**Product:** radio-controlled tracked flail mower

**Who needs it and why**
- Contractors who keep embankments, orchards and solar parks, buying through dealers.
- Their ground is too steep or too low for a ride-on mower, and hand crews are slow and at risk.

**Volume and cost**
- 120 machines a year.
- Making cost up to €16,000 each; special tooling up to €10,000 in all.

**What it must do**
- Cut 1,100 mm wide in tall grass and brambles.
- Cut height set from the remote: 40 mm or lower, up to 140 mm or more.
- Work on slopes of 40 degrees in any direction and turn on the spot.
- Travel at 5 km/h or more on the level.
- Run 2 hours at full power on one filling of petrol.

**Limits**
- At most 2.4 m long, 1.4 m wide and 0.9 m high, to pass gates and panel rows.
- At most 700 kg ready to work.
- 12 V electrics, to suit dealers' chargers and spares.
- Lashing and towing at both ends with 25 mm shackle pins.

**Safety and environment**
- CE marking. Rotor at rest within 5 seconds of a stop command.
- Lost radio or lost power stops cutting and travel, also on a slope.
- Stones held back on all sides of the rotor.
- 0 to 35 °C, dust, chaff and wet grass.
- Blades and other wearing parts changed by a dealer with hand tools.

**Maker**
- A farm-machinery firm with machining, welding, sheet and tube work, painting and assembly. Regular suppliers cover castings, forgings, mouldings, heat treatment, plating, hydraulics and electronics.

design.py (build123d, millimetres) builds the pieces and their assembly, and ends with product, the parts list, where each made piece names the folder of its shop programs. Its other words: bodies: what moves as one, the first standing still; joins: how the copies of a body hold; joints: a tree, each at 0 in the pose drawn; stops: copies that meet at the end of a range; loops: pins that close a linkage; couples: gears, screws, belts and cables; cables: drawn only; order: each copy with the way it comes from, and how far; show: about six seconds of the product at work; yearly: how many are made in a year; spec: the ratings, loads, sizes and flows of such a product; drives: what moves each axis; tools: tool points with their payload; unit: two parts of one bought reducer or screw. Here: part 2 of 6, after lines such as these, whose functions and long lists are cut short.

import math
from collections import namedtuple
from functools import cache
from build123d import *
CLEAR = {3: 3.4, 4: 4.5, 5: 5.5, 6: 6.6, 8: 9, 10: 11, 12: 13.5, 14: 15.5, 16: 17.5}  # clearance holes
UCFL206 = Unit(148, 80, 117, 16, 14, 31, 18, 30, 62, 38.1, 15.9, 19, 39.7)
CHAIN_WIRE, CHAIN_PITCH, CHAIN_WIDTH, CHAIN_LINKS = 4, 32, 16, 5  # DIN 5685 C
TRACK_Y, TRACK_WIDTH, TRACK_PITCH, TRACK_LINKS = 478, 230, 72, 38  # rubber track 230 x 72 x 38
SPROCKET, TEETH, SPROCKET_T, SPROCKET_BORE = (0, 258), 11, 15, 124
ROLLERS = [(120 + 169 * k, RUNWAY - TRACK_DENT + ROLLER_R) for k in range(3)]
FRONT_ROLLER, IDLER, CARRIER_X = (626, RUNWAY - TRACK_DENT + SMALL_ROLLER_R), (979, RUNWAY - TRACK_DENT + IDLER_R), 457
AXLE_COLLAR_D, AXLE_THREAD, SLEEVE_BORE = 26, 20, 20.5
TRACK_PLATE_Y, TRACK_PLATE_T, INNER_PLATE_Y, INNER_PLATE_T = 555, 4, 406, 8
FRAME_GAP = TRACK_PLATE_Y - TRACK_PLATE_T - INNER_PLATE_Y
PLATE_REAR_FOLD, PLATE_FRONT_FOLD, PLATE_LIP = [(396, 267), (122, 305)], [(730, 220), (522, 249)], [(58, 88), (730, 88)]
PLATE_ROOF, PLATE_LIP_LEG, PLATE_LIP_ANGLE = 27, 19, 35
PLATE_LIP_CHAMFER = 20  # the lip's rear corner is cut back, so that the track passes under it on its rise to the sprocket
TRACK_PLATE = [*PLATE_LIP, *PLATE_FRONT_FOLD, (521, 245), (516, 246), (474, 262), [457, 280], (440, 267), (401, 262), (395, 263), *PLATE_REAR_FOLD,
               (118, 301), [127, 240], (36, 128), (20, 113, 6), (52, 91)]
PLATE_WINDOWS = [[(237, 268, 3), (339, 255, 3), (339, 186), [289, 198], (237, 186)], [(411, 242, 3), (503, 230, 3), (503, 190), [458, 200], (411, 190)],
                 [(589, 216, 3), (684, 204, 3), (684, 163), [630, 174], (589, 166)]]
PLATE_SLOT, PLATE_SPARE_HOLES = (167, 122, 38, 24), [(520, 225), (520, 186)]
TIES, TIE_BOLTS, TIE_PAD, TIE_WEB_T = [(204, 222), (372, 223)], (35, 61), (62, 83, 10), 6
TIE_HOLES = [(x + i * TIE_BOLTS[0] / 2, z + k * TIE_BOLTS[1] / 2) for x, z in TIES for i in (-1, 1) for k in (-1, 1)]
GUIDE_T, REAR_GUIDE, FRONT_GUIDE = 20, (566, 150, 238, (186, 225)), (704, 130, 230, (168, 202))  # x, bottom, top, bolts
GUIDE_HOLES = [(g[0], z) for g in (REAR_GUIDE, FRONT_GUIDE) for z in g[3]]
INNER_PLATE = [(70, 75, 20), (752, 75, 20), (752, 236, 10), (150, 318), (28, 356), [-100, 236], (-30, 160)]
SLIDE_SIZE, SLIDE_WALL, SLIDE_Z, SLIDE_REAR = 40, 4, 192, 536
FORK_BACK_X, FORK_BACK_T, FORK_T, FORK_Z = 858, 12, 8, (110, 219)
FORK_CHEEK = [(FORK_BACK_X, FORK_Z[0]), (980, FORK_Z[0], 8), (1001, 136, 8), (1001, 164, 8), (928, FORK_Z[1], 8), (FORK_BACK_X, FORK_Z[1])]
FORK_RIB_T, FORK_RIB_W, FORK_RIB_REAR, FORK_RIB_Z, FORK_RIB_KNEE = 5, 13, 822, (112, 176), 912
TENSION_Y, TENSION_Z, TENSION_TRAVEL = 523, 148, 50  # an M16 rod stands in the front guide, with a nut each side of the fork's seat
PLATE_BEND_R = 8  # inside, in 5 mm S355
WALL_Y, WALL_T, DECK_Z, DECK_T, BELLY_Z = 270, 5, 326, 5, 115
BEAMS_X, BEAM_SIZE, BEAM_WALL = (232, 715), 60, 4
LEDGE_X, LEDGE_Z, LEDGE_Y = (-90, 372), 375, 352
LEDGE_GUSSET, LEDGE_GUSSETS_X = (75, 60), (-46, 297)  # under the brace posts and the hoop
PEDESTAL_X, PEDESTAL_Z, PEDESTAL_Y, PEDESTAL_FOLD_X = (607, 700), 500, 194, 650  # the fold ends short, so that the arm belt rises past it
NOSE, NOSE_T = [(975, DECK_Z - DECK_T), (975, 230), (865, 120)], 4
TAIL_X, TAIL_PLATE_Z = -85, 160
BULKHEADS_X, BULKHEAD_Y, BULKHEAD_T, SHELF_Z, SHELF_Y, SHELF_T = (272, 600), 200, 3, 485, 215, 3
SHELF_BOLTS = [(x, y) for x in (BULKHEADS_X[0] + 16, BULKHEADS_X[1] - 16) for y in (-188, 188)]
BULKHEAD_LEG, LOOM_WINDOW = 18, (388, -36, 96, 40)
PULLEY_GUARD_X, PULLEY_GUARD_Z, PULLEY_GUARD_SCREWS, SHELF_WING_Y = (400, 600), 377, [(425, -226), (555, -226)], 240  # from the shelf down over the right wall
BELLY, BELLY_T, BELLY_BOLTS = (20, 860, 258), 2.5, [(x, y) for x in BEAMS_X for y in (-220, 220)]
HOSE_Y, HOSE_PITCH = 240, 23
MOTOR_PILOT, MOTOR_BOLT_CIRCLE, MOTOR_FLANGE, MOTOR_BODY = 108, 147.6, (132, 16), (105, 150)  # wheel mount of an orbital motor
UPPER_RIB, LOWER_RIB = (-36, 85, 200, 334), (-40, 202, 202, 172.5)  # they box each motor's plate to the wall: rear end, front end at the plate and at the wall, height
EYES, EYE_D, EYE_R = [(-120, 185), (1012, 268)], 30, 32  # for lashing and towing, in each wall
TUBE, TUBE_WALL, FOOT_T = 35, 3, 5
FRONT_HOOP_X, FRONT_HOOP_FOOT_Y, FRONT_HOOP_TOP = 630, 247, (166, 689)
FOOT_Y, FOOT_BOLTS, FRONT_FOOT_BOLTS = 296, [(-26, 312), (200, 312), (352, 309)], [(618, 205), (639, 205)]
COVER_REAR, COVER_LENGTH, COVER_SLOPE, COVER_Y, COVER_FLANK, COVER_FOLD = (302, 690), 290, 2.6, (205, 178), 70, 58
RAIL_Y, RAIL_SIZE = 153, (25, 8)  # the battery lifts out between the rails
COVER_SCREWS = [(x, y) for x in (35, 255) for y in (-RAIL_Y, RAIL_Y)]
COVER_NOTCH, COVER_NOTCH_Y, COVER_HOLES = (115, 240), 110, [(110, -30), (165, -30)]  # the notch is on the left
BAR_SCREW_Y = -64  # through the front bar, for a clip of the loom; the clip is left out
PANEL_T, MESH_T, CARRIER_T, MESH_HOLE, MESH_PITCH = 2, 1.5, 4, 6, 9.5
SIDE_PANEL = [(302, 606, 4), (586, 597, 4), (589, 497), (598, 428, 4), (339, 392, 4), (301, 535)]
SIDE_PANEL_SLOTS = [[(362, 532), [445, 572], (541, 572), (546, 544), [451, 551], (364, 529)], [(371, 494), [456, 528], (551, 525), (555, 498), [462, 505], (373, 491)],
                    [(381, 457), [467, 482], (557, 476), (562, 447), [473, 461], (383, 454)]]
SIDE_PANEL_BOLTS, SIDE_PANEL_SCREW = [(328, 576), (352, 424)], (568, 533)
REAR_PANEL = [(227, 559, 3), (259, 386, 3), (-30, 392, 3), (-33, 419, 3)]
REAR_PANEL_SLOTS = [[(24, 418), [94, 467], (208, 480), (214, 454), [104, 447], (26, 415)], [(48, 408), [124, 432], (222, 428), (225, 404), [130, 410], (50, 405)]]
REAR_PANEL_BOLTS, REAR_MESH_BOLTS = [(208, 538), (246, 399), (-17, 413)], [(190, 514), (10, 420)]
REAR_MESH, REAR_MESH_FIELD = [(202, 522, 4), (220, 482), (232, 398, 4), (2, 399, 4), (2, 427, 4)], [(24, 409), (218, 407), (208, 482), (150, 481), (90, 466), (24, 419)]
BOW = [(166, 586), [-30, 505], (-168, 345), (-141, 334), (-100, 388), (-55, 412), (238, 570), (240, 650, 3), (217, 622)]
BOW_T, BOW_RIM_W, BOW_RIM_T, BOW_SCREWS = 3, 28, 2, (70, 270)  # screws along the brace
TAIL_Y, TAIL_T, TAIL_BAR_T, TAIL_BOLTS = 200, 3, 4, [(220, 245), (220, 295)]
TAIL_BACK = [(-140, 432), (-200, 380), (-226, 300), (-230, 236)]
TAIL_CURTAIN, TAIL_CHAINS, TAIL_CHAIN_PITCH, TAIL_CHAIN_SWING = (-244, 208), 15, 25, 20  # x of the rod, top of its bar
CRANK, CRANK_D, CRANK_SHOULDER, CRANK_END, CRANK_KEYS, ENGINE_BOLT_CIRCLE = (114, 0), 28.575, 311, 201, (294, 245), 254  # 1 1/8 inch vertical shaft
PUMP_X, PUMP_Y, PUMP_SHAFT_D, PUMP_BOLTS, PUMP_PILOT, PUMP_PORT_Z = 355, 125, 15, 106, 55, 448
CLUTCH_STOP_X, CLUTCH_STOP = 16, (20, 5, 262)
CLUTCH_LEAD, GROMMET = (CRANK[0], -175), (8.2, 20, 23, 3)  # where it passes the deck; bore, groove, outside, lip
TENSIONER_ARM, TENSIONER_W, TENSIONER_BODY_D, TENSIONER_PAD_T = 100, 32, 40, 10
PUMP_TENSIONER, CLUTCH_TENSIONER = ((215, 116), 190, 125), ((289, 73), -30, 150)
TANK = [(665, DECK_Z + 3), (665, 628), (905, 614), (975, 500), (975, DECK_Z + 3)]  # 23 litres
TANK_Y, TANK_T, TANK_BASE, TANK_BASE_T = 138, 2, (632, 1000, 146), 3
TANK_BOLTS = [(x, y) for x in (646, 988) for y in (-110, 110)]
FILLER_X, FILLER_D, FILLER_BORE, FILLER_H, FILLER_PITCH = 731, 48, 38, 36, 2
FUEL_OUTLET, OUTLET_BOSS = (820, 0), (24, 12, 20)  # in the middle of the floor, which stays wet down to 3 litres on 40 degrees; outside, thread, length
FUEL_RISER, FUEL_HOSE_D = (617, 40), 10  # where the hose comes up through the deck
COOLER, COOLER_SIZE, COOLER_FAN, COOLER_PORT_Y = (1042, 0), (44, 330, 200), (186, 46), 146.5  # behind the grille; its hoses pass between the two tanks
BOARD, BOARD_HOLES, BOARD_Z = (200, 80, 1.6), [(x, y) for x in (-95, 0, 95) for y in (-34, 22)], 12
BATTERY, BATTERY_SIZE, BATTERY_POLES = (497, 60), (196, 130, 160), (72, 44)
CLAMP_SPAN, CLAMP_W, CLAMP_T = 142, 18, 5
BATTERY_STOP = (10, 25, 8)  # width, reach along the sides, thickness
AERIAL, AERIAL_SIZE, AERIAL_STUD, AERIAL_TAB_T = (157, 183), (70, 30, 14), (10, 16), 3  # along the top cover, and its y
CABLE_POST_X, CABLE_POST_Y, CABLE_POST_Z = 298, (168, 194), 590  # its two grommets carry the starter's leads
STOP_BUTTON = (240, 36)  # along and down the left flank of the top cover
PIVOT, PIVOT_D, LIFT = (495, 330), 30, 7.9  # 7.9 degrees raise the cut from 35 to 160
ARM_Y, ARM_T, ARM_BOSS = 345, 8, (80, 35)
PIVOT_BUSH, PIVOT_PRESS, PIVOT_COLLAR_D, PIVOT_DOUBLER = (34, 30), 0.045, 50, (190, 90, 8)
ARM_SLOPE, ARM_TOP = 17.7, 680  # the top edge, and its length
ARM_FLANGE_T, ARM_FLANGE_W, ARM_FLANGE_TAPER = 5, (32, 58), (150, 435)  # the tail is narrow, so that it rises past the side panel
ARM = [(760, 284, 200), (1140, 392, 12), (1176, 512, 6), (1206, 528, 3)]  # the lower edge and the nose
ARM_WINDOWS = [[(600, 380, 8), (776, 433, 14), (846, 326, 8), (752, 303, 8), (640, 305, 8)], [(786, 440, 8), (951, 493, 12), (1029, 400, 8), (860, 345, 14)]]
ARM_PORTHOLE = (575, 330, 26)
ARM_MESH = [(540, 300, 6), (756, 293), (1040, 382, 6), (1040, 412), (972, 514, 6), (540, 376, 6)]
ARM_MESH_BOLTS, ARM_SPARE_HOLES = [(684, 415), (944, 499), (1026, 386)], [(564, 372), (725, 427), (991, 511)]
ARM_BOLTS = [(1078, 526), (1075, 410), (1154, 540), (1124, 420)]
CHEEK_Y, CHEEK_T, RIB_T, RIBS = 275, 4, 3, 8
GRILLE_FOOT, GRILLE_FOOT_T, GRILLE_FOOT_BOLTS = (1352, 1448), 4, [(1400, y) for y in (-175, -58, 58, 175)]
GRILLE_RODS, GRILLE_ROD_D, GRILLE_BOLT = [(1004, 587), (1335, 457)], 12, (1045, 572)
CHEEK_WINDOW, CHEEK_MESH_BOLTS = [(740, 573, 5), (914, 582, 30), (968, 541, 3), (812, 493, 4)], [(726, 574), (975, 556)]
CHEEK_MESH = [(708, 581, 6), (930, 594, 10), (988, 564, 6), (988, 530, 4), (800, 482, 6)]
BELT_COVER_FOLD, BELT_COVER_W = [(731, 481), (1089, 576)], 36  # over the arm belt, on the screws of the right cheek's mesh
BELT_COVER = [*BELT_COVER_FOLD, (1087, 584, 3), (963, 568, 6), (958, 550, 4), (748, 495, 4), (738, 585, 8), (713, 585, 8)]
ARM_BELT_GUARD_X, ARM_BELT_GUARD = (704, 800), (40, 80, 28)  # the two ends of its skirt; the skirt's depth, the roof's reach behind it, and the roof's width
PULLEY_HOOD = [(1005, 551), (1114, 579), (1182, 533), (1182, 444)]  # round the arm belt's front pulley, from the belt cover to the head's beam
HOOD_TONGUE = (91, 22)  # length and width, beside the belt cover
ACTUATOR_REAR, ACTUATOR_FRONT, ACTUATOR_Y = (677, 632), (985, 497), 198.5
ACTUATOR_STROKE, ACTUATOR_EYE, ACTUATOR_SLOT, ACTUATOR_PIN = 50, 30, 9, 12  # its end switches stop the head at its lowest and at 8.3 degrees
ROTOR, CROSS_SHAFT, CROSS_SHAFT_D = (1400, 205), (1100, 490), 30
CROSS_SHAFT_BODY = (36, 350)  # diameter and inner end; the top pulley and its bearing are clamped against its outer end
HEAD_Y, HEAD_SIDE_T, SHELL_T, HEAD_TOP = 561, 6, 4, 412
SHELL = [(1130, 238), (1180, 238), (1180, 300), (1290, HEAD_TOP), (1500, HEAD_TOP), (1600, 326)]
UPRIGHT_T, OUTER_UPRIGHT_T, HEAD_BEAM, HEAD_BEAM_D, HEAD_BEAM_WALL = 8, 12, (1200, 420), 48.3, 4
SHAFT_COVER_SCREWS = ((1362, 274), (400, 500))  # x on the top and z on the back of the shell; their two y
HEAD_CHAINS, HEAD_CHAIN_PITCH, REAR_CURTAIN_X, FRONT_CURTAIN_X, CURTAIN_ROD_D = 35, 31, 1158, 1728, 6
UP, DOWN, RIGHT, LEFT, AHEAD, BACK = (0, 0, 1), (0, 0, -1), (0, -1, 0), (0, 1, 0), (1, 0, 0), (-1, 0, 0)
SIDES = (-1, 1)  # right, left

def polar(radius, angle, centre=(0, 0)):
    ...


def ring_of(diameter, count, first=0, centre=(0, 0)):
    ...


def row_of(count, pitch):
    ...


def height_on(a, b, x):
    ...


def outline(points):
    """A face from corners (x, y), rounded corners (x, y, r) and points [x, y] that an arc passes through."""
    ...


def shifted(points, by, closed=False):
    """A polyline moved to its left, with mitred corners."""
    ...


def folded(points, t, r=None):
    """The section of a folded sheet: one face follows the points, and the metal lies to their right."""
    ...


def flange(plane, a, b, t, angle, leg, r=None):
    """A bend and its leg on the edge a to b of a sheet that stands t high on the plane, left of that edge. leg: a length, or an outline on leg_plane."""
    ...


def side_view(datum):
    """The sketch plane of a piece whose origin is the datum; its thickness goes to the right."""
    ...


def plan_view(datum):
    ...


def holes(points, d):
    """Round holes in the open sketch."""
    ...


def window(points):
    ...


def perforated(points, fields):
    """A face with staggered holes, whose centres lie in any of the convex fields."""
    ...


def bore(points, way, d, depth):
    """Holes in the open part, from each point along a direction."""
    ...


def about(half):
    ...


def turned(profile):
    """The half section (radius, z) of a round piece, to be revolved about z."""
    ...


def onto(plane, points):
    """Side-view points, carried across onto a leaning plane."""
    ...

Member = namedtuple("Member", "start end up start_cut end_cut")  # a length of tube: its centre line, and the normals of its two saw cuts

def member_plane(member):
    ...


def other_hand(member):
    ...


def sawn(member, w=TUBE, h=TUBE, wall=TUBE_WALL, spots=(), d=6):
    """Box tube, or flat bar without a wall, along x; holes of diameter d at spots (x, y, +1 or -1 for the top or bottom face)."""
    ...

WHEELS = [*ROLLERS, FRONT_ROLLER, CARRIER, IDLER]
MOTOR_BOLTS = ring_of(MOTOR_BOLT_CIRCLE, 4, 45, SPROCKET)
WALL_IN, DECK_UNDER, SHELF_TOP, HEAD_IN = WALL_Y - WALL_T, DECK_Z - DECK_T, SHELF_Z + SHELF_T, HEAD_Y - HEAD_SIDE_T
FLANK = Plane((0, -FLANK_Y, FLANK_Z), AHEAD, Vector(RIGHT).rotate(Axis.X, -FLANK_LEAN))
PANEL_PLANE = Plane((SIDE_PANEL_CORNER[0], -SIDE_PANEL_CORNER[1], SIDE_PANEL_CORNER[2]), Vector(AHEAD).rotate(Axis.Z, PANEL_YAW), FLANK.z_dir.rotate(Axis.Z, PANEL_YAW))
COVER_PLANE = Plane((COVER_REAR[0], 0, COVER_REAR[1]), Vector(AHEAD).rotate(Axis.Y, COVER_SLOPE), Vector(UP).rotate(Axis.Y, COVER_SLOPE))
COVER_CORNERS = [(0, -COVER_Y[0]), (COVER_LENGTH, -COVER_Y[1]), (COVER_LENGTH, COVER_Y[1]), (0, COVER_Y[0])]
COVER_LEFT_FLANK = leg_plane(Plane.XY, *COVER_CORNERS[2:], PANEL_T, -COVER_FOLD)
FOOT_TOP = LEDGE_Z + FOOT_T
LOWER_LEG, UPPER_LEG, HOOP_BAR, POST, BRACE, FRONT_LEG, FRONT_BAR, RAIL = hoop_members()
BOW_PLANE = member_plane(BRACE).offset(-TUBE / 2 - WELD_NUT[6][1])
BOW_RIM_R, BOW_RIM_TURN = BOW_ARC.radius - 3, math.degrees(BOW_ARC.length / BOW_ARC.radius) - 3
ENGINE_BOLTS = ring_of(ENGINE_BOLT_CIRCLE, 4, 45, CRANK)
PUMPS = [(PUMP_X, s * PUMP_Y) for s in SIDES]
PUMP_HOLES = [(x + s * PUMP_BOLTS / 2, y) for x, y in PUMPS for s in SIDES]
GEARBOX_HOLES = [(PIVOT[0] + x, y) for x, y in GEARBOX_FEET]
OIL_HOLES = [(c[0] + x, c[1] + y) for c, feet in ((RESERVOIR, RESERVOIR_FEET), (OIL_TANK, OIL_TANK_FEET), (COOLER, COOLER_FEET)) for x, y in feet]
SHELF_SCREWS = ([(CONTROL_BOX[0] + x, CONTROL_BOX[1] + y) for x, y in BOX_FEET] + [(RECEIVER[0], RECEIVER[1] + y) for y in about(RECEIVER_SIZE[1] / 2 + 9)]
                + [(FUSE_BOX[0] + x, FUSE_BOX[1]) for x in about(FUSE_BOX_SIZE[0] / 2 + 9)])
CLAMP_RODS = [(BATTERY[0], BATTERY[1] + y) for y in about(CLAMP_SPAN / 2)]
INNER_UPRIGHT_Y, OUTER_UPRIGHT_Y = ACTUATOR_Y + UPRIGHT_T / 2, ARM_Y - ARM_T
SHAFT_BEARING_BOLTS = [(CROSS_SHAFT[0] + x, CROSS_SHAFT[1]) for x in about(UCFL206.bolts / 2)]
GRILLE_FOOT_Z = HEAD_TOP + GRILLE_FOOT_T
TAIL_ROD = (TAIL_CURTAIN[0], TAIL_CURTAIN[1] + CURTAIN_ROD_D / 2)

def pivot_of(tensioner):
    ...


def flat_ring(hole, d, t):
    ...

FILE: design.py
@cache
def make_track_plate_right():
    view, lip = side_view(ROLLERS[2]), math.dist(*PLATE_LIP)
    with BuildPart() as plate:
        with BuildSketch(view):
            add(outline(TRACK_PLATE))
            for points in PLATE_WINDOWS:
                window(points)
            with Locations(PLATE_SLOT[:2]):
                SlotOverall(*PLATE_SLOT[2:], rotation=90, mode=Mode.SUBTRACT)
            holes(WHEELS[:5] + TIE_HOLES + GUIDE_HOLES, CLEAR[10])
            holes(PLATE_SPARE_HOLES, CLEAR[8])
        extrude(amount=TRACK_PLATE_T)
        for edge in (PLATE_REAR_FOLD, PLATE_FRONT_FOLD):
            add(flange(view, *edge, TRACK_PLATE_T, -90, PLATE_ROOF))
        add(flange(view, *PLATE_LIP, TRACK_PLATE_T, PLATE_LIP_ANGLE, [(0, 0), (lip, 0), (lip, PLATE_LIP_LEG), (PLATE_LIP_CHAMFER, PLATE_LIP_LEG)]))
    return plate.part


@cache
def make_track_plate_left():
    return mirror(make_track_plate_right(), Plane.XZ)


@cache
def make_inner_plate():
    with BuildPart() as plate:
        with BuildSketch(side_view(SPROCKET)):
            add(outline(INNER_PLATE))
            holes([SPROCKET], MOTOR_PILOT + 0.6)
            holes(MOTOR_BOLTS, CLEAR[12])
            holes(WHEELS[:5], CLEAR[10])
            holes([(290, 215), (465, 190), (630, 195)], 64)  # let the dirt out
        extrude(amount=INNER_PLATE_T)
    return plate.part


def motor_rib(rib, vent):
    """Lies level between the right wall, at y = 0, and its inner plate."""
    rear, at_plate, at_wall, _ = rib
    span = INNER_PLATE_Y - INNER_PLATE_T - WALL_Y
    with BuildPart() as part:
        with BuildSketch():
            add(outline([(rear, 0), (rear, -span), (at_plate, -span), (at_wall, 0)]))
            holes([(x, -span / 2) for x in vent], 64)  # let the dirt out
        extrude(amount=WALL_T / 2, both=True)
    return part.part


@cache
def make_upper_motor_rib():
    return motor_rib(UPPER_RIB, [35])


@cache
def make_lower_motor_rib():
    return motor_rib(LOWER_RIB, [30, 132])


@cache
def make_tie_web():
    with BuildPart() as web:
        with BuildSketch():
            Rectangle(FRAME_GAP - TIE_PAD[2], TIE_PAD[1] - 12)
            SlotOverall(80, 30, mode=Mode.SUBTRACT)
        extrude(amount=TIE_WEB_T / 2, both=True)
    return web.part


@cache
def make_tie_pad():
    with BuildPart() as pad:
        with BuildSketch():
            RectangleRounded(*TIE_PAD[:2], 6)
            with GridLocations(*TIE_BOLTS, 2, 2):
                Circle(5, mode=Mode.SUBTRACT)
        extrude(amount=TIE_PAD[2] / 2, both=True)
    return pad.part


def slide_guide(guide, rod):
    """x runs outward from the inner plate, y up from the slide; the top steps down under the track plate's roof."""
    low, high = guide[1] - SLIDE_Z, guide[2] - SLIDE_Z
    with BuildPart() as part:
        with BuildSketch():
            add(outline([(0, low), (FRAME_GAP, low), (FRAME_GAP, high - 8 * rod), (FRAME_GAP - 36, high - 8 * rod), (FRAME_GAP - 44, high), (0, high)] if rod else [(0, low), (FRAME_GAP, low), (FRAME_GAP, high), (0, high)]))
            with Locations((TRACK_Y - INNER_PLATE_Y, 0)):
                RectangleRounded(SLIDE_SIZE + 0.6, SLIDE_SIZE + 0.6, 4, mode=Mode.SUBTRACT)
            if rod:
                holes([(TENSION_Y - INNER_PLATE_Y, TENSION_Z - SLIDE_Z)], 16)
        extrude(amount=GUIDE_T / 2, both=True)
        bore([(FRAME_GAP, z - SLIDE_Z, 0) for z in guide[3]], BACK, 10, AXLE_THREAD)
    return part.part


@cache
def make_rear_guide():
    return slide_guide(REAR_GUIDE, False)


@cache
def make_front_guide():
    return slide_guide(FRONT_GUIDE, True)


def straight(length):
    return Member(Vector(), Vector(length, 0, 0), Vector(UP), Vector(AHEAD), Vector(AHEAD))


FORK_SLIDE = straight(FORK_BACK_X - SLIDE_REAR)


@cache
def make_fork_slide():
    return sawn(FORK_SLIDE, SLIDE_SIZE, SLIDE_SIZE, SLIDE_WALL)


@cache
def make_fork_back():
    with BuildPart() as back:
        with BuildSketch():
            Rectangle(FRAME_GAP, FORK_Z[1] - FORK_Z[0])
            holes([(0, SLIDE_Z - sum(FORK_Z) / 2)], 20)  # drains the slide
            holes([(TENSION_Y - INNER_PLATE_Y - FRAME_GAP / 2, TENSION_Z - sum(FORK_Z) / 2)], 32)  # lets the rod and its locknut pass
        extrude(amount=FORK_BACK_T / 2, both=True)
    return back.part


@cache
def make_fork_cheek():
    with BuildPart() as cheek:
        with BuildSketch(side_view(IDLER)):
            add(outline(FORK_CHEEK))
            holes([IDLER], CLEAR[10])
        extrude(amount=FORK_T)
    return cheek.part


FORK_Y = INNER_PLATE_Y + FRAME_GAP + FORK_T


def fork_rib_root():
    """The part of a rib behind the fork; x from its back, y inward from its outer face."""
    rear, inner = FORK_RIB_REAR - FORK_BACK_X, FORK_Y - TENSION_Y + 20
    return [(0, 0), (0, inner), (rear, inner, 4), (rear, 8), (0, -FORK_RIB_W, 6)]


@cache
def make_fork_lower_rib():
    with BuildPart() as rib:
        extrude(outline(fork_rib_root() + [(60, -FORK_RIB_W), (100, -3), (100, 0)]), FORK_RIB_T / 2, both=True)
    return rib.part


@cache
def make_fork_upper_rib_right():
    knee = FORK_RIB_KNEE - FORK_BACK_X
    with BuildPart() as rib:
        extrude(outline(fork_rib_root() + [(knee, -FORK_RIB_W), (knee, 0)]), FORK_RIB_T)
        add(flange(Plane.XY, (knee, -FORK_RIB_W), (knee, 0), FORK_RIB_T, -20, [(0, 0), (FORK_RIB_W, 0), (FORK_RIB_W, 50), (7, 50), (0, 30)]))
    return rib.part


@cache
def make_fork_upper_rib_left():
    return mirror(make_fork_upper_rib_right(), Plane.XZ)


@cache
def make_tension_seat():
    with BuildPart() as seat:
        with BuildSketch():
            Rectangle(FORK_RIB_Z[1] - FORK_RIB_Z[0] - FORK_RIB_T, 38)
            holes([(TENSION_Z - (sum(FORK_RIB_Z) + FORK_RIB_T) / 2, 0)], CLEAR[16])
        extrude(amount=FORK_BACK_T / 2, both=True)
    return seat.part


# ---------------------------------------------------------------- chassis

@cache
def make_chassis_wall_right():
    view, ledge, pedestal = side_view(SPROCKET), LEDGE_Z - WALL_T - PLATE_BEND_R, PEDESTAL_Z - WALL_T - PLATE_BEND_R
    ledge_fold, pedestal_fold = [(LEDGE_X[1], ledge), (LEDGE_X[0], ledge)], [(PEDESTAL_FOLD_X, pedestal), (PEDESTAL_X[0], pedestal)]
    notches = [(x + u, z) for x in BEAMS_X for u, z in ((-BEAM_SIZE / 2 - 0.2, BELLY_Z), (-BEAM_SIZE / 2 - 0.2, BELLY_Z + BEAM_SIZE), (BEAM_SIZE / 2 + 0.2, BELLY_Z + BEAM_SIZE), (BEAM_SIZE / 2 + 0.2, BELLY_Z))]
    ear = lambda eye, start, end: [polar(EYE_R, start, eye), list(polar(EYE_R, (start + end) / 2, eye)), polar(EYE_R, end, eye)]
    relief = [(PEDESTAL_X[1], PEDESTAL_Z), (PEDESTAL_FOLD_X + 6, PEDESTAL_Z), (PEDESTAL_FOLD_X + 6, pedestal - 6, 2), (PEDESTAL_FOLD_X, pedestal - 6, 2)]
    with BuildPart() as wall:
        with BuildSketch(view):
            add(outline([(LEDGE_X[0], 232, 12), *ear(EYES[0], 115, 246), (-30, BELLY_Z, 20), *notches, (870, BELLY_Z, 10), (982, 227, 20), *ear(EYES[1], -72, 78), (982, 307, 8), (982, 334, 6),
                         (760, 338, 30), (PEDESTAL_X[1], 420, 30), *relief, *pedestal_fold,
                         (PEDESTAL_X[0], 400, 30), (560, 381, 30), (415, 381, 20), (390, 352, 10), (LEDGE_X[1], 352, 5), *ledge_fold]))
            holes([SPROCKET], MOTOR_BODY[0] + 15)
            holes([PIVOT], PIVOT_D + 0.3)
            holes(EYES, EYE_D)
            with Locations((460, 200), (810, 235)):
                SlotOverall(190, 60, mode=Mode.SUBTRACT)  # hand holes to the belts
        extrude(amount=WALL_T)
        add(flange(view, *ledge_fold, WALL_T, 90, LEDGE_Y - WALL_Y - PLATE_BEND_R, PLATE_BEND_R))
        add(flange(view, *pedestal_fold, WALL_T, -90, WALL_IN - PLATE_BEND_R - PEDESTAL_Y, PLATE_BEND_R))
        bore([(x - SPROCKET[0], WALL_IN - y, LEDGE_Z - SPROCKET[1]) for x, y in FOOT_BOLTS], DOWN, CLEAR[8], WALL_T)
        bore([(x - SPROCKET[0], WALL_IN - y, PEDESTAL_Z - SPROCKET[1]) for x, y in FRONT_FOOT_BOLTS], DOWN, CLEAR[8], WALL_T)
    return wall.part


@cache
def make_chassis_wall_left():
    return mirror(make_chassis_wall_right(), Plane.XZ)


@cache
def make_ledge_gusset():
    """x runs outward from the wall, y up to the ledge; its corner clears the bend."""
    out, down = LEDGE_GUSSET
    with BuildPart() as gusset:
        extrude(outline([(0, -down), (8, -down), (out, -8), (out, 0), (2 * WALL_T, 0), (0, -2 * WALL_T)]), WALL_T / 2, both=True)
    return gusset.part


@cache
def make_pivot_doubler():
    with BuildPart() as doubler:
        with BuildSketch():
            SlotOverall(*PIVOT_DOUBLER[:2])
            holes([(0, 0)], PIVOT_COLLAR_D + 0.3)
        extrude(amount=PIVOT_DOUBLER[2])
    return doubler.part


@cache
def make_tensioner_pad():
    return flat_ring(10, TENSIONER_BODY_D, TENSIONER_PAD_T)


CROSS_BEAM = straight(2 * (INNER_PLATE_Y - INNER_PLATE_T))
BEAM_HOLES = [(CROSS_BEAM.end.X / 2 + y, 0, -1) for y in about(BELLY_BOLTS[1][1])]


@cache
def make_cross_beam():
    return sawn(CROSS_BEAM, BEAM_SIZE, BEAM_SIZE, BEAM_WALL, BEAM_HOLES, CLEAR[8])


@cache
def make_deck():
    x, front, side = PIVOT[0], COOLER[0] + COOLER_SIZE[0] / 2, COOLER_SIZE[1] / 2
    drive_well = [(x - 80, -WALL_IN), (x - 80, -204, 8), (x - 37, -204, 4), (x - 37, -56, 4), (x - 55, -56, 4), (x - 55, 56, 6), (x + 55, 56, 6), (x + 55, -56, 4), (x + 37, -56, 4),
                  (x + 37, -204, 4), (790, -204, 12), (790, -WALL_IN)]
    with BuildPart() as deck:
        with BuildSketch(plan_view(CRANK)):
            add(outline([(TAIL_X, -WALL_IN), *drive_well, (NOSE[0][0], -WALL_IN), (NOSE[0][0], -side, 8), (front, -side, 10), (front, side, 10), (NOSE[0][0], side, 8),
                         (NOSE[0][0], WALL_IN), (TAIL_X, WALL_IN)]))
            holes([CRANK], 140)
            holes(PUMPS, PUMP_PILOT + 0.6)
            holes(ENGINE_BOLTS + GEARBOX_HOLES, CLEAR[10])
            holes([pivot_of(PUMP_TENSIONER), pivot_of(CLUTCH_TENSIONER)], CLEAR[10])
            holes(PUMP_HOLES + OIL_HOLES + TANK_BOLTS, CLEAR[8])
            holes([CLUTCH_LEAD, FUEL_RISER], GROMMET[1])
            with Locations(*[(PUMP_X - 8, s * HOSE_Y) for s in SIDES]):
                SlotOverall(104, 28, mode=Mode.SUBTRACT)  # for the hoses
            with Locations(((TANK[0][0] + TANK[-1][0]) / 2, 0)):
                RectangleRounded(250, 200, 40, mode=Mode.SUBTRACT)
        extrude(amount=DECK_T)
    return deck.part


@cache
def make_tail_plate():
    with BuildPart() as plate:
        with BuildSketch():
            with Locations((0, (TAIL_PLATE_Z - DECK_UNDER) / 2)):
                Rectangle(2 * WALL_IN, DECK_UNDER - TAIL_PLATE_Z)
            holes([(s * y, z - DECK_UNDER) for y, z in TAIL_BOLTS for s in SIDES], CLEAR[8])
        extrude(amount=WALL_T)
    return plate.part


@cache
def make_nose_plate():
    with BuildPart() as plate:
        extrude(side_view(NOSE[0]) * folded(NOSE, NOSE_T), WALL_IN, both=True)
    return plate.part


@cache
def make_bulkhead():
    """Stands on the deck across the machine; its flange carries the shelf."""
    view, top = Plane.YZ, SHELF_Z - DECK_Z - 2 * BULKHEAD_T
    with BuildPart() as bulkhead:
        with BuildSketch(view):
            add(outline([(-BULKHEAD_Y, 0), (BULKHEAD_Y, 0), (BULKHEAD_Y, top), (-BULKHEAD_Y, top)]))
            with Locations((-95, 72), (95, 72)):
                RectangleRounded(160, 116, 20, mode=Mode.SUBTRACT)
        extrude(amount=BULKHEAD_T)
        add(flange(view, (BULKHEAD_Y, top), (-BULKHEAD_Y, top), BULKHEAD_T, 90, BULKHEAD_LEG))
        bore([(x - BULKHEADS_X[0], y, SHELF_Z - DECK_Z) for x, y in SHELF_BOLTS[:2]], DOWN, CLEAR[6], BULKHEAD_T)
    return bulkhead.part


@cache
def make_clutch_stop():
    with BuildPart() as stop:
        extrude(outline([(-CLUTCH_STOP[0] / 2, 0), (-CLUTCH_STOP[0] / 2, CLUTCH_STOP[2] - DECK_UNDER, 4), (CLUTCH_STOP[0] / 2, CLUTCH_STOP[2] - DECK_UNDER, 4), (CLUTCH_STOP[0] / 2, 0)]), CLUTCH_STOP[1] / 2, both=True)
    return stop.part


def pivot_pin_profile():
    """From the inside of the chassis wall outward: spigot, collar, journal."""
    r, collar, end = PIVOT_D / 2, ARM_Y - ARM_T - ARM_BOSS[1] - 0.5 - WALL_IN, ARM_Y + 0.5 - WALL_IN
    return [(r - 0.5, 0), (r, 0.5), (r, WALL_T), (PIVOT_COLLAR_D / 2, WALL_T), (PIVOT_COLLAR_D / 2, collar), (r - 0.03, collar), (r - 0.03, end - 1), (r - 1.03, end)]


@cache
def make_pivot_pin():
    profile = pivot_pin_profile()
    with BuildPart() as pin:
        revolve(turned([(0, 0), *profile, (0, profile[-1][1])]), Axis.Z)
        bore([(0, 0, profile[-1][1])], DOWN, 10, AXLE_THREAD)
    return pin.part


@cache
def make_belly_plate():
    with BuildPart() as plate:
        with BuildSketch(plan_view((BEAMS_X[0], 0))):
            add(outline([(BELLY[0], -BELLY[2], 20), (BELLY[1], -BELLY[2], 20), (BELLY[1], BELLY[2], 20), (BELLY[0], BELLY[2], 20)]))
            holes(BELLY_BOLTS, CLEAR[8])
            holes([(x, y) for x in (100, 400, 560) for y in (-120, 120)], 30)  # drains
        extrude(amount=BELLY_T)
    return plate.part


@cache
def make_shelf():
    rear, wing, front = BULKHEADS_X[0], PULLEY_GUARD_X[0], BULKHEADS_X[1] + 4
    with BuildPart() as shelf:
        with BuildSketch(plan_view((BULKHEADS_X[0], 0))):
            add(outline([(rear, -SHELF_Y, 10), (wing, -SHELF_Y, 10), (wing, -SHELF_WING_Y, 10), (front, -SHELF_WING_Y, 10), (front, SHELF_Y, 10), (rear, SHELF_Y, 10)]))
            holes(SHELF_BOLTS + SHELF_SCREWS + PULLEY_GUARD_SCREWS, CLEAR[6])
            holes(CLAMP_RODS, 6)  # tapped, with a locknut below
            with Locations(LOOM_WINDOW[:2]):
                RectangleRounded(*LOOM_WINDOW[2:], 10, mode=Mode.SUBTRACT)
        extrude(amount=SHELF_T)
    return shelf.part


@cache
def make_pulley_guard():
    """Closes the side, the top and the back of the arm belt's rear pulley, behind the right panel's slots."""
    (rear, front), low, top, inner = PULLEY_GUARD_X, PULLEY_GUARD_Z, SHELF_TOP - PANEL_T, WALL_Y + 0.5
    view, roof, back = side_view((rear, SHELF_TOP)), [(front, top), (rear + 4, top)], [(rear, top - 8), (rear, low + 8)]
    with BuildPart() as guard:
        with BuildSketch(view):
            add(outline([*roof, (rear + 4, top - 8), *back, (rear + 4, low + 8), (rear + 4, low), (560, low), (front, low + 14)]))
        extrude(amount=PANEL_T)
        add(flange(view, *roof, PANEL_T, -90, inner - PANEL_T - SHELF_Y))
        add(flange(view, *back, PANEL_T, -90, inner - PANEL_T - SHELF_Y - 10))  # it lifts past the shelf
        bore([(x - rear, inner + y, 0) for x, y in PULLEY_GUARD_SCREWS], UP, CLEAR[6], PANEL_T)
    return guard.part


@cache
def make_cable_post():
    """x runs to the left and y up, from the shelf below its first grommet."""
    span, height, edge = CABLE_POST_Y[1] - CABLE_POST_Y[0], CABLE_POST_Z - SHELF_TOP, GROMMET[1]
    with BuildPart() as post:
        with BuildSketch():
            add(outline([(-edge, 0), (span + edge, 0), (span + edge, height + edge, 10), (-edge, height + edge, 10)]))
            holes([(0, height), (span, height)], GROMMET[1])
        extrude(amount=DECK_T)
    return post.part


@cache
def make_battery_stop():
    """Takes one end of the battery; x counts from the battery's middle."""
    x, y = BATTERY_SIZE[0] / 2 - 2, BATTERY_SIZE[1] / 2 - 2
    wide, deep, _ = BATTERY_STOP
    half = [(x + wide, y + wide, 8), (x - deep, y + wide, 2), (x - deep, y, 2), (x, y, 2)]
    with BuildPart() as stop:
        extrude(outline(half + [(u, -v, r) for u, v, r in half[::-1]]), BATTERY_STOP[2])
    return stop.part


@cache
def make_battery_clamp():
    with BuildPart() as clamp:
        with BuildSketch():
            SlotCenterToCenter(CLAMP_SPAN, CLAMP_W, rotation=90)
            holes([(0, y) for y in about(CLAMP_SPAN / 2)], CLEAR[6])
        extrude(amount=CLAMP_T)
    return clamp.part


@cache
def make_control_board():
    with BuildPart() as board:
        with BuildSketch():
            RectangleRounded(*BOARD[:2], 3)
            holes(BOARD_HOLES, 3.2)
        extrude(amount=BOARD[2])
    return board.part


# ---------------------------------------------------------------- fuel tank

TANK_TOP = Plane((FILLER_X, 0, height_on(*TANK[1:3], FILLER_X)), (TANK[2][0] - TANK[1][0], 0, TANK[2][1] - TANK[1][1]), (TANK[1][1] - TANK[2][1], 0, TANK[2][0] - TANK[1][0]))


@cache
def make_tank_shell():
    datum = Vector(TANK[0][0], 0, TANK[0][1])
    with BuildPart() as shell:
        extrude(side_view(TANK[0]) * folded(TANK, TANK_T), TANK_Y - TANK_T, both=True)
        bore([TANK_TOP.origin - datum], -TANK_TOP.z_dir, FILLER_BORE + 2, TANK_T)
    return shell.part


@cache
def make_tank_side():
    with BuildPart() as side:
        extrude(side_view(TANK[0]) * outline([TANK[0], *[(*p, 2 * TANK_T) for p in TANK[1:-1]], TANK[-1]]), TANK_T)
    return side.part


@cache
def make_tank_base():
    with BuildPart() as base:
        with BuildSketch(plan_view((TANK[0][0], 0))):
            add(outline([(TANK_BASE[0], -TANK_BASE[2], 10), (TANK_BASE[1], -TANK_BASE[2], 10), (TANK_BASE[1], TANK_BASE[2], 10), (TANK_BASE[0], TANK_BASE[2], 10)]))
            holes(TANK_BOLTS, CLEAR[8])
            holes([FUEL_OUTLET], 13)
        extrude(amount=TANK_BASE_T)
    return base.part


def filler_neck_profile():
    """The M48 x 2 thread for the cap ends in a relief."""
    r = FILLER_D / 2
    return [(r, 0), (r, 14), (r - 1.5, 14), (r - 1.5, 19), (r, 19), (r, FILLER_H - 1.5), (r - 1.5, FILLER_H)]


@cache
def make_filler_neck():
    with BuildPart() as neck:
        revolve(turned([(FILLER_BORE / 2, 0), *filler_neck_profile(), (FILLER_BORE / 2, FILLER_H)]), Axis.Z)
    return neck.part


@cache
def make_outlet_boss():
    d, thread, length = OUTLET_BOSS
    return flat_ring(thread, d, length)


# ---------------------------------------------------------------- hoops, panels and tail

BRACE_HOLES = [(x, 0, -1) for x in BOW_SCREWS]
BAR_HOLES = [(FRONT_HOOP_TOP[0] + BAR_SCREW_Y, 0, face) for face in SIDES]

RAIL_TAPS = [(member_plane(RAIL).to_local_coords(COVER_PLANE.from_local_coords((x, 0))).X, 0, 1) for x, _ in COVER_SCREWS[::2]]


@cache
def make_lower_leg_right():
    return sawn(LOWER_LEG)


@cache
def make_lower_leg_left():
    return sawn(other_hand(LOWER_LEG))


@cache
def make_upper_leg_right():
    return sawn(UPPER_LEG)


@cache
def make_upper_leg_left():
    return sawn(other_hand(UPPER_LEG))


@cache
def make_hoop_bar():
    return sawn(HOOP_BAR)


@cache
def make_brace_post_right():
    return sawn(POST)


@cache
def make_brace_post_left():
    return sawn(other_hand(POST))


@cache
def make_brace_right():
    return sawn(BRACE, spots=BRACE_HOLES, d=CLEAR[6])


@cache
def make_brace_left():
    return sawn(other_hand(BRACE), spots=BRACE_HOLES, d=CLEAR[6])


@cache
def make_front_leg():
    return sawn(FRONT_LEG)


@cache
def make_front_bar():
    return sawn(FRONT_BAR, spots=BAR_HOLES, d=CLEAR[8])


@cache
def make_cover_rail():
    return sawn(RAIL, *RAIL_SIZE, 0, RAIL_TAPS)


@cache
def make_aerial_tab():
    """Stands out from under the left rail."""
    (length, width, _), root = AERIAL_SIZE, RAIL_Y - AERIAL[1]
    with BuildPart() as tab:
        with BuildSketch():
            add(outline([(-length / 2, root), (length / 2, root), (length / 2, width / 2, 8), (-length / 2, width / 2, 8)]))
            holes([(0, 0)], CLEAR[AERIAL_STUD[0]])
        extrude(amount=-AERIAL_TAB_T)
    return tab.part


@cache
def make_hoop_foot():
    with BuildPart() as foot:
        with BuildSketch(plan_view((0, FOOT_Y))):
            add(outline([(LEDGE_X[0] + 4, FOOT_Y, 6), (LEDGE_X[1], FOOT_Y, 6), (LEDGE_X[1], LEDGE_Y, 6), (LEDGE_X[0] + 4, LEDGE_Y, 6)]))
            holes(FOOT_BOLTS, CLEAR[8])
        extrude(amount=FOOT_T / 2, both=True)
    return foot.part


@cache
def make_front_foot():
    (rear, front), outer, strip = PEDESTAL_X, WALL_Y + 3, WALL_IN - 2
    with BuildPart() as foot:
        with BuildSketch(plan_view(FRONT_FOOT_BOLTS[0])):
            add(outline([(rear, PEDESTAL_Y, 4), (PEDESTAL_FOLD_X, PEDESTAL_Y, 4), (PEDESTAL_FOLD_X, strip, 3), (front, strip, 3), (front, outer, 3), (rear, outer, 4)]))
            holes(FRONT_FOOT_BOLTS, CLEAR[8])
        extrude(amount=FOOT_T / 2, both=True)
    return foot.part


@cache
def make_actuator_lug():
    face = FRONT_HOOP_X + TUBE / 2
    with BuildPart() as lug:
        with BuildSketch(side_view(ACTUATOR_REAR)):
            add(outline([(face, 580), (660, 582), polar(16, -35, ACTUATOR_REAR), list(polar(16, 50, ACTUATOR_REAR)), polar(16, 130, ACTUATOR_REAR), (face, 624)]))
            holes([ACTUATOR_REAR], ACTUATOR_PIN + 0.3)
        extrude(amount=UPRIGHT_T)
    return lug.part


def against(plane, member, face, z):
    """The point at height z where the edge of a carrier on the plane meets the rear (-1) or front (+1) face of a tube."""
    tube, found = member_plane(member), []
    normal = tube.y_dir * math.copysign(1, tube.y_dir.X) * face
    for skin in (plane, plane.offset(CARRIER_T)):
        u, v = onto(plane, [(0, z)])[0]
        found.append((u + (TUBE / 2 - (skin.from_local_coords((u, v)) - tube.origin).dot(normal)) / skin.x_dir.dot(normal), v))
    return max(found) if face > 0 else min(found)


REAR_CARRIER_PLANE, SIDE_CARRIER_PLANE = FLANK.offset(-PANEL_T - CARRIER_T - 1), PANEL_PLANE.offset(-PANEL_T - CARRIER_T)
REAR_PANEL_PLANE = FLANK.offset(-1)


@cache
def make_rear_carrier():
    plane = REAR_CARRIER_PLANE
    with BuildPart() as carrier:
        with BuildSketch():
            add(outline([against(plane, POST, 1, FOOT_TOP), against(plane, LOWER_LEG, -1, FOOT_TOP), against(plane, LOWER_LEG, -1, 545), *onto(plane, [(236, 560), (-30, 418)]), against(plane, POST, 1, 414)]))
            window(onto(REAR_PANEL_PLANE, [(204, 529, 8), (225, 484), (237, 392, 8), (-3, 393, 8), (-3, 428, 8)]))
            holes(onto(REAR_PANEL_PLANE, REAR_PANEL_BOLTS), CLEAR[8])
        extrude(amount=CARRIER_T)
    return carrier.part


@cache
def make_side_carrier():
    plane = SIDE_CARRIER_PLANE
    with BuildPart() as carrier:
        with BuildSketch():
            add(outline([against(plane, LOWER_LEG, 1, FOOT_TOP), *onto(plane, [(368, FOOT_TOP), (368, 440), (350, 540), (365, 576, 12), (552, 574, 8), (556, 520, 8), (582, 520, 8), (581, 592, 6), (306, 600, 6)]),
                         against(plane, LOWER_LEG, 1, 545)]))
            holes(onto(PANEL_PLANE, SIDE_PANEL_BOLTS), CLEAR[8])
            holes(onto(PANEL_PLANE, [SIDE_PANEL_SCREW]), CLEAR[6])
        extrude(amount=CARRIER_T)
    return carrier.part


@cache
def make_side_panel():
    with BuildPart() as panel:
        with BuildSketch():
            add(outline(onto(PANEL_PLANE, SIDE_PANEL)))
            for slot in SIDE_PANEL_SLOTS:
                window(onto(PANEL_PLANE, slot))
            holes(onto(PANEL_PLANE, SIDE_PANEL_BOLTS), CLEAR[8])
            holes(onto(PANEL_PLANE, [SIDE_PANEL_SCREW]), CLEAR[6])
        extrude(amount=PANEL_T)
    return panel.part


@cache
def make_rear_panel():
    with BuildPart() as panel:
        with BuildSketch():
            add(outline(onto(REAR_PANEL_PLANE, REAR_PANEL)))
            for slot in REAR_PANEL_SLOTS:
                window(onto(REAR_PANEL_PLANE, slot))
            holes(onto(REAR_PANEL_PLANE, REAR_PANEL_BOLTS), CLEAR[8])
            holes(onto(REAR_PANEL_PLANE, REAR_MESH_BOLTS), CLEAR[6])
        extrude(amount=PANEL_T)
    return panel.part


@cache
def make_rear_mesh():
    with BuildPart() as mesh:
        with BuildSketch():
            add(perforated(onto(REAR_PANEL_PLANE, REAR_MESH), [onto(REAR_PANEL_PLANE, REAR_MESH_FIELD)]))
            holes(onto(REAR_PANEL_PLANE, REAR_MESH_BOLTS), CLEAR[6])
        extrude(amount=MESH_T)
    return mesh.part


@cache
def make_bow():
    with BuildPart() as bow:
        with BuildSketch():
            add(outline(onto(BOW_PLANE, BOW)))
            holes([(x, 0) for x in BOW_SCREWS], CLEAR[6])
        extrude(amount=BOW_T)
    return bow.part


@cache
def make_bow_rim():
    with BuildPart() as rim:
        revolve(turned([(BOW_RIM_R - BOW_RIM_T, 0), (BOW_RIM_R, 0), (BOW_RIM_R, BOW_RIM_W), (BOW_RIM_R - BOW_RIM_T, BOW_RIM_W)]), Axis.Z, BOW_RIM_TURN)
    return rim.part


@cache
def make_top_cover():
    front, rear = ((x, height_on(*COVER_CORNERS[2:], x)) for x in COVER_NOTCH[::-1])
    with BuildPart() as cover:
        with BuildSketch():
            add(outline([*COVER_CORNERS[:3], front, (front[0], COVER_NOTCH_Y, 10), (rear[0], COVER_NOTCH_Y, 10), rear, COVER_CORNERS[3]]))
            holes(COVER_SCREWS + COVER_HOLES, CLEAR[6])
        extrude(amount=PANEL_T)
        for edge in (COVER_CORNERS[:2], (COVER_CORNERS[2], front), (rear, COVER_CORNERS[3])):
            length = math.dist(*edge)
            add(flange(Plane.XY, *edge, PANEL_T, -COVER_FOLD, [(0, 0), (length, 0), (length, COVER_FLANK, 5), (0, COVER_FLANK, 5)]))
        bore([COVER_LEFT_FLANK.from_local_coords(STOP_BUTTON)], COVER_LEFT_FLANK.z_dir, 22.3, PANEL_T)  # for a 22 mm stop button
    return cover.part


@cache
def make_tail_cheek_right():
    view, front = side_view(TAIL_CURTAIN), TAIL_X - 2 * TAIL_T
    fold = [(front, TAIL_BOLTS[0][1] - 20), (front, TAIL_BOLTS[1][1] + 20)]
    with BuildPart() as cheek:
        with BuildSketch(view):
            add(outline([*fold, (front - 8, fold[1][1], 3), (front - 8, 440, 8), (-135, 440), [-214, 368], (-237, 228), (-264, 222, 6), (-264, 199, 6), (front - 8, 199, 8), (front - 8, fold[0][1], 3)]))
            holes([TAIL_ROD], CLEAR[6])
        extrude(amount=TAIL_T)
        add(flange(view, *fold, TAIL_T, 90, 32))
        bore([(TAIL_X - TAIL_CURTAIN[0], TAIL_Y - TAIL_T - y, z - TAIL_CURTAIN[1]) for y, z in TAIL_BOLTS], BACK, CLEAR[8], TAIL_T)
    return cheek.part


@cache
def make_tail_cheek_left():
    return mirror(make_tail_cheek_right(), Plane.XZ)


def facet(a, b, datum):
    """The plane of the stretch a to b of a folded section: x along it from a, y to the left, z to the left of a to b."""
    return Plane((a[0] - datum[0], 0, a[1] - datum[1]), (b[0] - a[0], 0, b[1] - a[1]), (a[1] - b[1], 0, b[0] - a[0]))


@cache
def make_tail_back():
    points = TAIL_BACK[::-1]
    with BuildPart() as back:
        extrude(side_view(TAIL_CURTAIN) * folded(points, PANEL_T), TAIL_Y - TAIL_T, both=True)
        for a, b in zip(points, points[1:]):
            with BuildSketch(facet(a, b, TAIL_CURTAIN)):  # the silencer's heat leaves here
                with Locations(*[(math.dist(a, b) / 2, y) for y in row_of(15, 24)]):
                    SlotOverall(math.dist(a, b) - 26, 10)
            extrude(amount=-PANEL_T, mode=Mode.SUBTRACT)
    return back.part


@cache
def make_tail_chain_bar():
    with BuildPart() as bar:
        with BuildSketch():
            Rectangle(38, 2 * (TAIL_Y - TAIL_T))
            with Locations(*[(0, y) for y in row_of(TAIL_CHAINS, TAIL_CHAIN_PITCH)]):
                SlotOverall(26, CHAIN_WIRE + 1.5, mode=Mode.SUBTRACT)
        extrude(amount=TAIL_BAR_T)
    return bar.part


# ---------------------------------------------------------------- lift arms and grille

def arm_top(height):
    """The two ends of a line along the arm's top edge, at a height above the pivot."""
    rear = polar(height, ARM_SLOPE + 90, PIVOT)
    return rear, polar(ARM_TOP, ARM_SLOPE, rear)


ARM_FLANGE_PLANE = Plane(Pos(0, ARM_T - ARM_Y, 0) * Location(facet(*arm_top(ARM_BOSS[0] / 2), (0, 0))))


@cache
def make_arm_right():
    eye = ARM_BOSS[0] / 2 + ARM_FLANGE_T
    rear, front = arm_top(eye)
    with BuildPart() as arm:
        with BuildSketch(side_view(PIVOT)):
            add(outline([rear, list(polar(eye, 180, PIVOT)), polar(eye, 270, PIVOT), *ARM, front]))
            for points in ARM_WINDOWS:
                window(points)
            holes([ARM_PORTHOLE], 2 * ARM_PORTHOLE[2])
            holes([PIVOT], PIVOT_D + 2)
            with Locations(SHAFT_BEARING_BOLTS[1]):
                SlotCenterToCenter(2 * UCFL206.bolts, CROSS_SHAFT_BODY[0] + 4, mode=Mode.SUBTRACT)  # lets the arm slide over the cross shaft and its bearing's bolts
            holes(ARM_BOLTS, CLEAR[10])
            holes(ARM_MESH_BOLTS, CLEAR[6])
            holes(ARM_SPARE_HOLES, CLEAR[8])
        extrude(amount=ARM_T)
    return arm.part


@cache
def make_arm_left():
    return mirror(make_arm_right(), Plane.XZ)


@cache
def make_arm_flange():
    """Stiffens the arm sideways. It is fillet-welded all along the inside of the top edge, and its tail is welded down on the boss."""
    (tail, front), (start, end) = ARM_FLANGE_W, ARM_FLANGE_TAPER
    with BuildPart() as strip:
        with BuildSketch():
            add(outline([(0, 0), (ARM_TOP, 0), (ARM_TOP, front, 6), (end, front), (start, tail, 200), (0, tail)]))
        extrude(amount=ARM_FLANGE_T)
    return strip.part


def arm_boss_profile():
    r, seat, length = ARM_BOSS[0] / 2, PIVOT_BUSH[0] / 2, ARM_BOSS[1]
    return [(r, 0), (r, length - 1), (r - 1, length)], [(seat - 1, 0), (seat - 1, length - PIVOT_BUSH[1]), (seat, length - PIVOT_BUSH[1]), (seat, length - 0.8), (seat + 0.8, length)]


@cache
def make_arm_boss():
    outside, inside = arm_boss_profile()
    with BuildPart() as boss:
        revolve(turned(outside + inside[::-1]), Axis.Z)
    return boss.part


@cache
def make_arm_mesh():
    with BuildPart() as mesh:
        with BuildSketch(side_view(PIVOT)):
            add(perforated(ARM_MESH, ARM_WINDOWS + [ring_of(2 * ARM_PORTHOLE[2], 8, 0, ARM_PORTHOLE)]))
            holes(ARM_MESH_BOLTS, CLEAR[6])
        extrude(amount=MESH_T)
    return mesh.part


GRILLE_CROWN = [(GRILLE_FOOT[1] - 10, GRILLE_FOOT_Z), [1255, 528], (1000, 607)]


@cache
def make_grille_cheek():
    with BuildPart() as cheek:
        with BuildSketch(side_view(CROSS_SHAFT)):
            add(outline([*GRILLE_CROWN, [840, 612], (680, 598), (665, 588, 4), (790, 470, 10), (1000, 524), (1130, 540, 30), (GRILLE_FOOT[0] + 8, GRILLE_FOOT_Z)]))
            window(CHEEK_WINDOW)
            holes(CHEEK_MESH_BOLTS, CLEAR[6])
            holes(GRILLE_RODS, GRILLE_ROD_D + 0.4)
        extrude(amount=CHEEK_T)
    return cheek.part


@cache
def make_cheek_mesh():
    with BuildPart() as mesh:
        with BuildSketch(side_view(CROSS_SHAFT)):
            add(perforated(CHEEK_MESH, [CHEEK_WINDOW]))
            holes(CHEEK_MESH_BOLTS, CLEAR[6])
        extrude(amount=MESH_T)
    return mesh.part


@cache
def make_arm_belt_cover():
    view = side_view(CROSS_SHAFT)
    with BuildPart() as cover:
        with BuildSketch(view):
            add(outline(BELT_COVER))
            holes(CHEEK_MESH_BOLTS, CLEAR[6])
        extrude(amount=PANEL_T)
        add(flange(view, *BELT_COVER_FOLD, PANEL_T, -90, BELT_COVER_W))
    return cover.part


@cache
def make_arm_belt_guard():
    """Covers the arm belt behind the right cheek; its roof lies under the belt cover's and reaches back under the pedestal."""
    view, run, (depth, reach, width) = side_view(CROSS_SHAFT), shifted(BELT_COVER_FOLD, -4 * PANEL_T), ARM_BELT_GUARD
    rear, front = ((x, height_on(*run, x)) for x in ARM_BELT_GUARD_X)
    length = math.dist(rear, front)
    with BuildPart() as guard:
        with BuildSketch(view):
            add(outline([front, rear, (rear[0], rear[1] - depth, 4), (front[0], front[1] - depth, 4)]))
        extrude(amount=PANEL_T)
        add(flange(view, front, rear, PANEL_T, -90, [(0, 0), (length, 0), (length, 2), (length + reach, 2), (length + reach, width), (0, width)]))
    return guard.part


@cache
def make_pulley_hood():
    """Closes the grille's right-hand slot over the pulley; y = 0 lies on the outer rib."""
    width, (length, tongue) = CHEEK_Y - CHEEK_T - INNER_UPRIGHT_Y - RIB_T, HOOD_TONGUE
    with BuildPart() as hood:
        extrude(side_view(CROSS_SHAFT) * folded(PULLEY_HOOD, PANEL_T), width, dir=RIGHT)
        with BuildSketch(facet(*PULLEY_HOOD[:2], CROSS_SHAFT)):
            add(outline([(0, -width), (length, -width), (length, -tongue, 2), (0, -tongue)]))
        extrude(amount=-PANEL_T, mode=Mode.SUBTRACT)
    return hood.part


@cache
def make_grille_rib():
    with BuildPart() as rib:
        with BuildSketch(side_view(CROSS_SHAFT)):
            add(outline([*GRILLE_CROWN, (985, 608, 3), (992, 562, 6), (1060, 552), [1230, 492], (GRILLE_FOOT[0] + 8, GRILLE_FOOT_Z)]))
            holes(GRILLE_RODS, GRILLE_ROD_D + 0.4)
            holes([GRILLE_BOLT], CLEAR[8])
        extrude(amount=RIB_T)
    return rib.part


@cache
def make_grille_foot():
    with BuildPart() as foot:
        with BuildSketch(plan_view((GRILLE_FOOT[0], 0))):
            add(outline([(x, s * (CHEEK_Y + 3), 3) for x, s in ((GRILLE_FOOT[0], -1), (GRILLE_FOOT[1], -1), (GRILLE_FOOT[1], 1), (GRILLE_FOOT[0], 1))]))
            holes(GRILLE_FOOT_BOLTS, CLEAR[8])
        extrude(amount=GRILLE_FOOT_T)
    return foot.part


@cache
def make_grille_rod():
    with BuildPart() as rod:
        Cylinder(GRILLE_ROD_D / 2, 2 * CHEEK_Y)
    return rod.part


# ---------------------------------------------------------------- flail head

@cache
def make_head_shell():
    local = lambda x, y, z: (x - ROTOR[0], y, z - ROTOR[1])
    (top, back), spots = SHAFT_COVER_SCREWS
    with BuildPart() as shell:
        extrude(side_view(ROTOR) * folded(SHELL, SHELL_T), HEAD_IN, both=True)
        with BuildSketch(Plane.XY.offset(SHELL[0][1] - ROTOR[1])):
            with Locations(*[(REAR_CURTAIN_X - ROTOR[0], y) for y in row_of(HEAD_CHAINS, HEAD_CHAIN_PITCH)]):
                SlotOverall(CHAIN_WIDTH + 3, CHAIN_WIRE + 1.5)
        extrude(amount=-SHELL_T, mode=Mode.SUBTRACT)
        bore([local(x, y, HEAD_TOP) for x, y in GRILLE_FOOT_BOLTS], DOWN, CLEAR[8], SHELL_T)
        bore([local(top, -y, HEAD_TOP) for y in spots], DOWN, CLEAR[8], SHELL_T)
        bore([local(SHELL[1][0], -y, back) for y in spots], AHEAD, CLEAR[8], SHELL_T)
    return shell.part
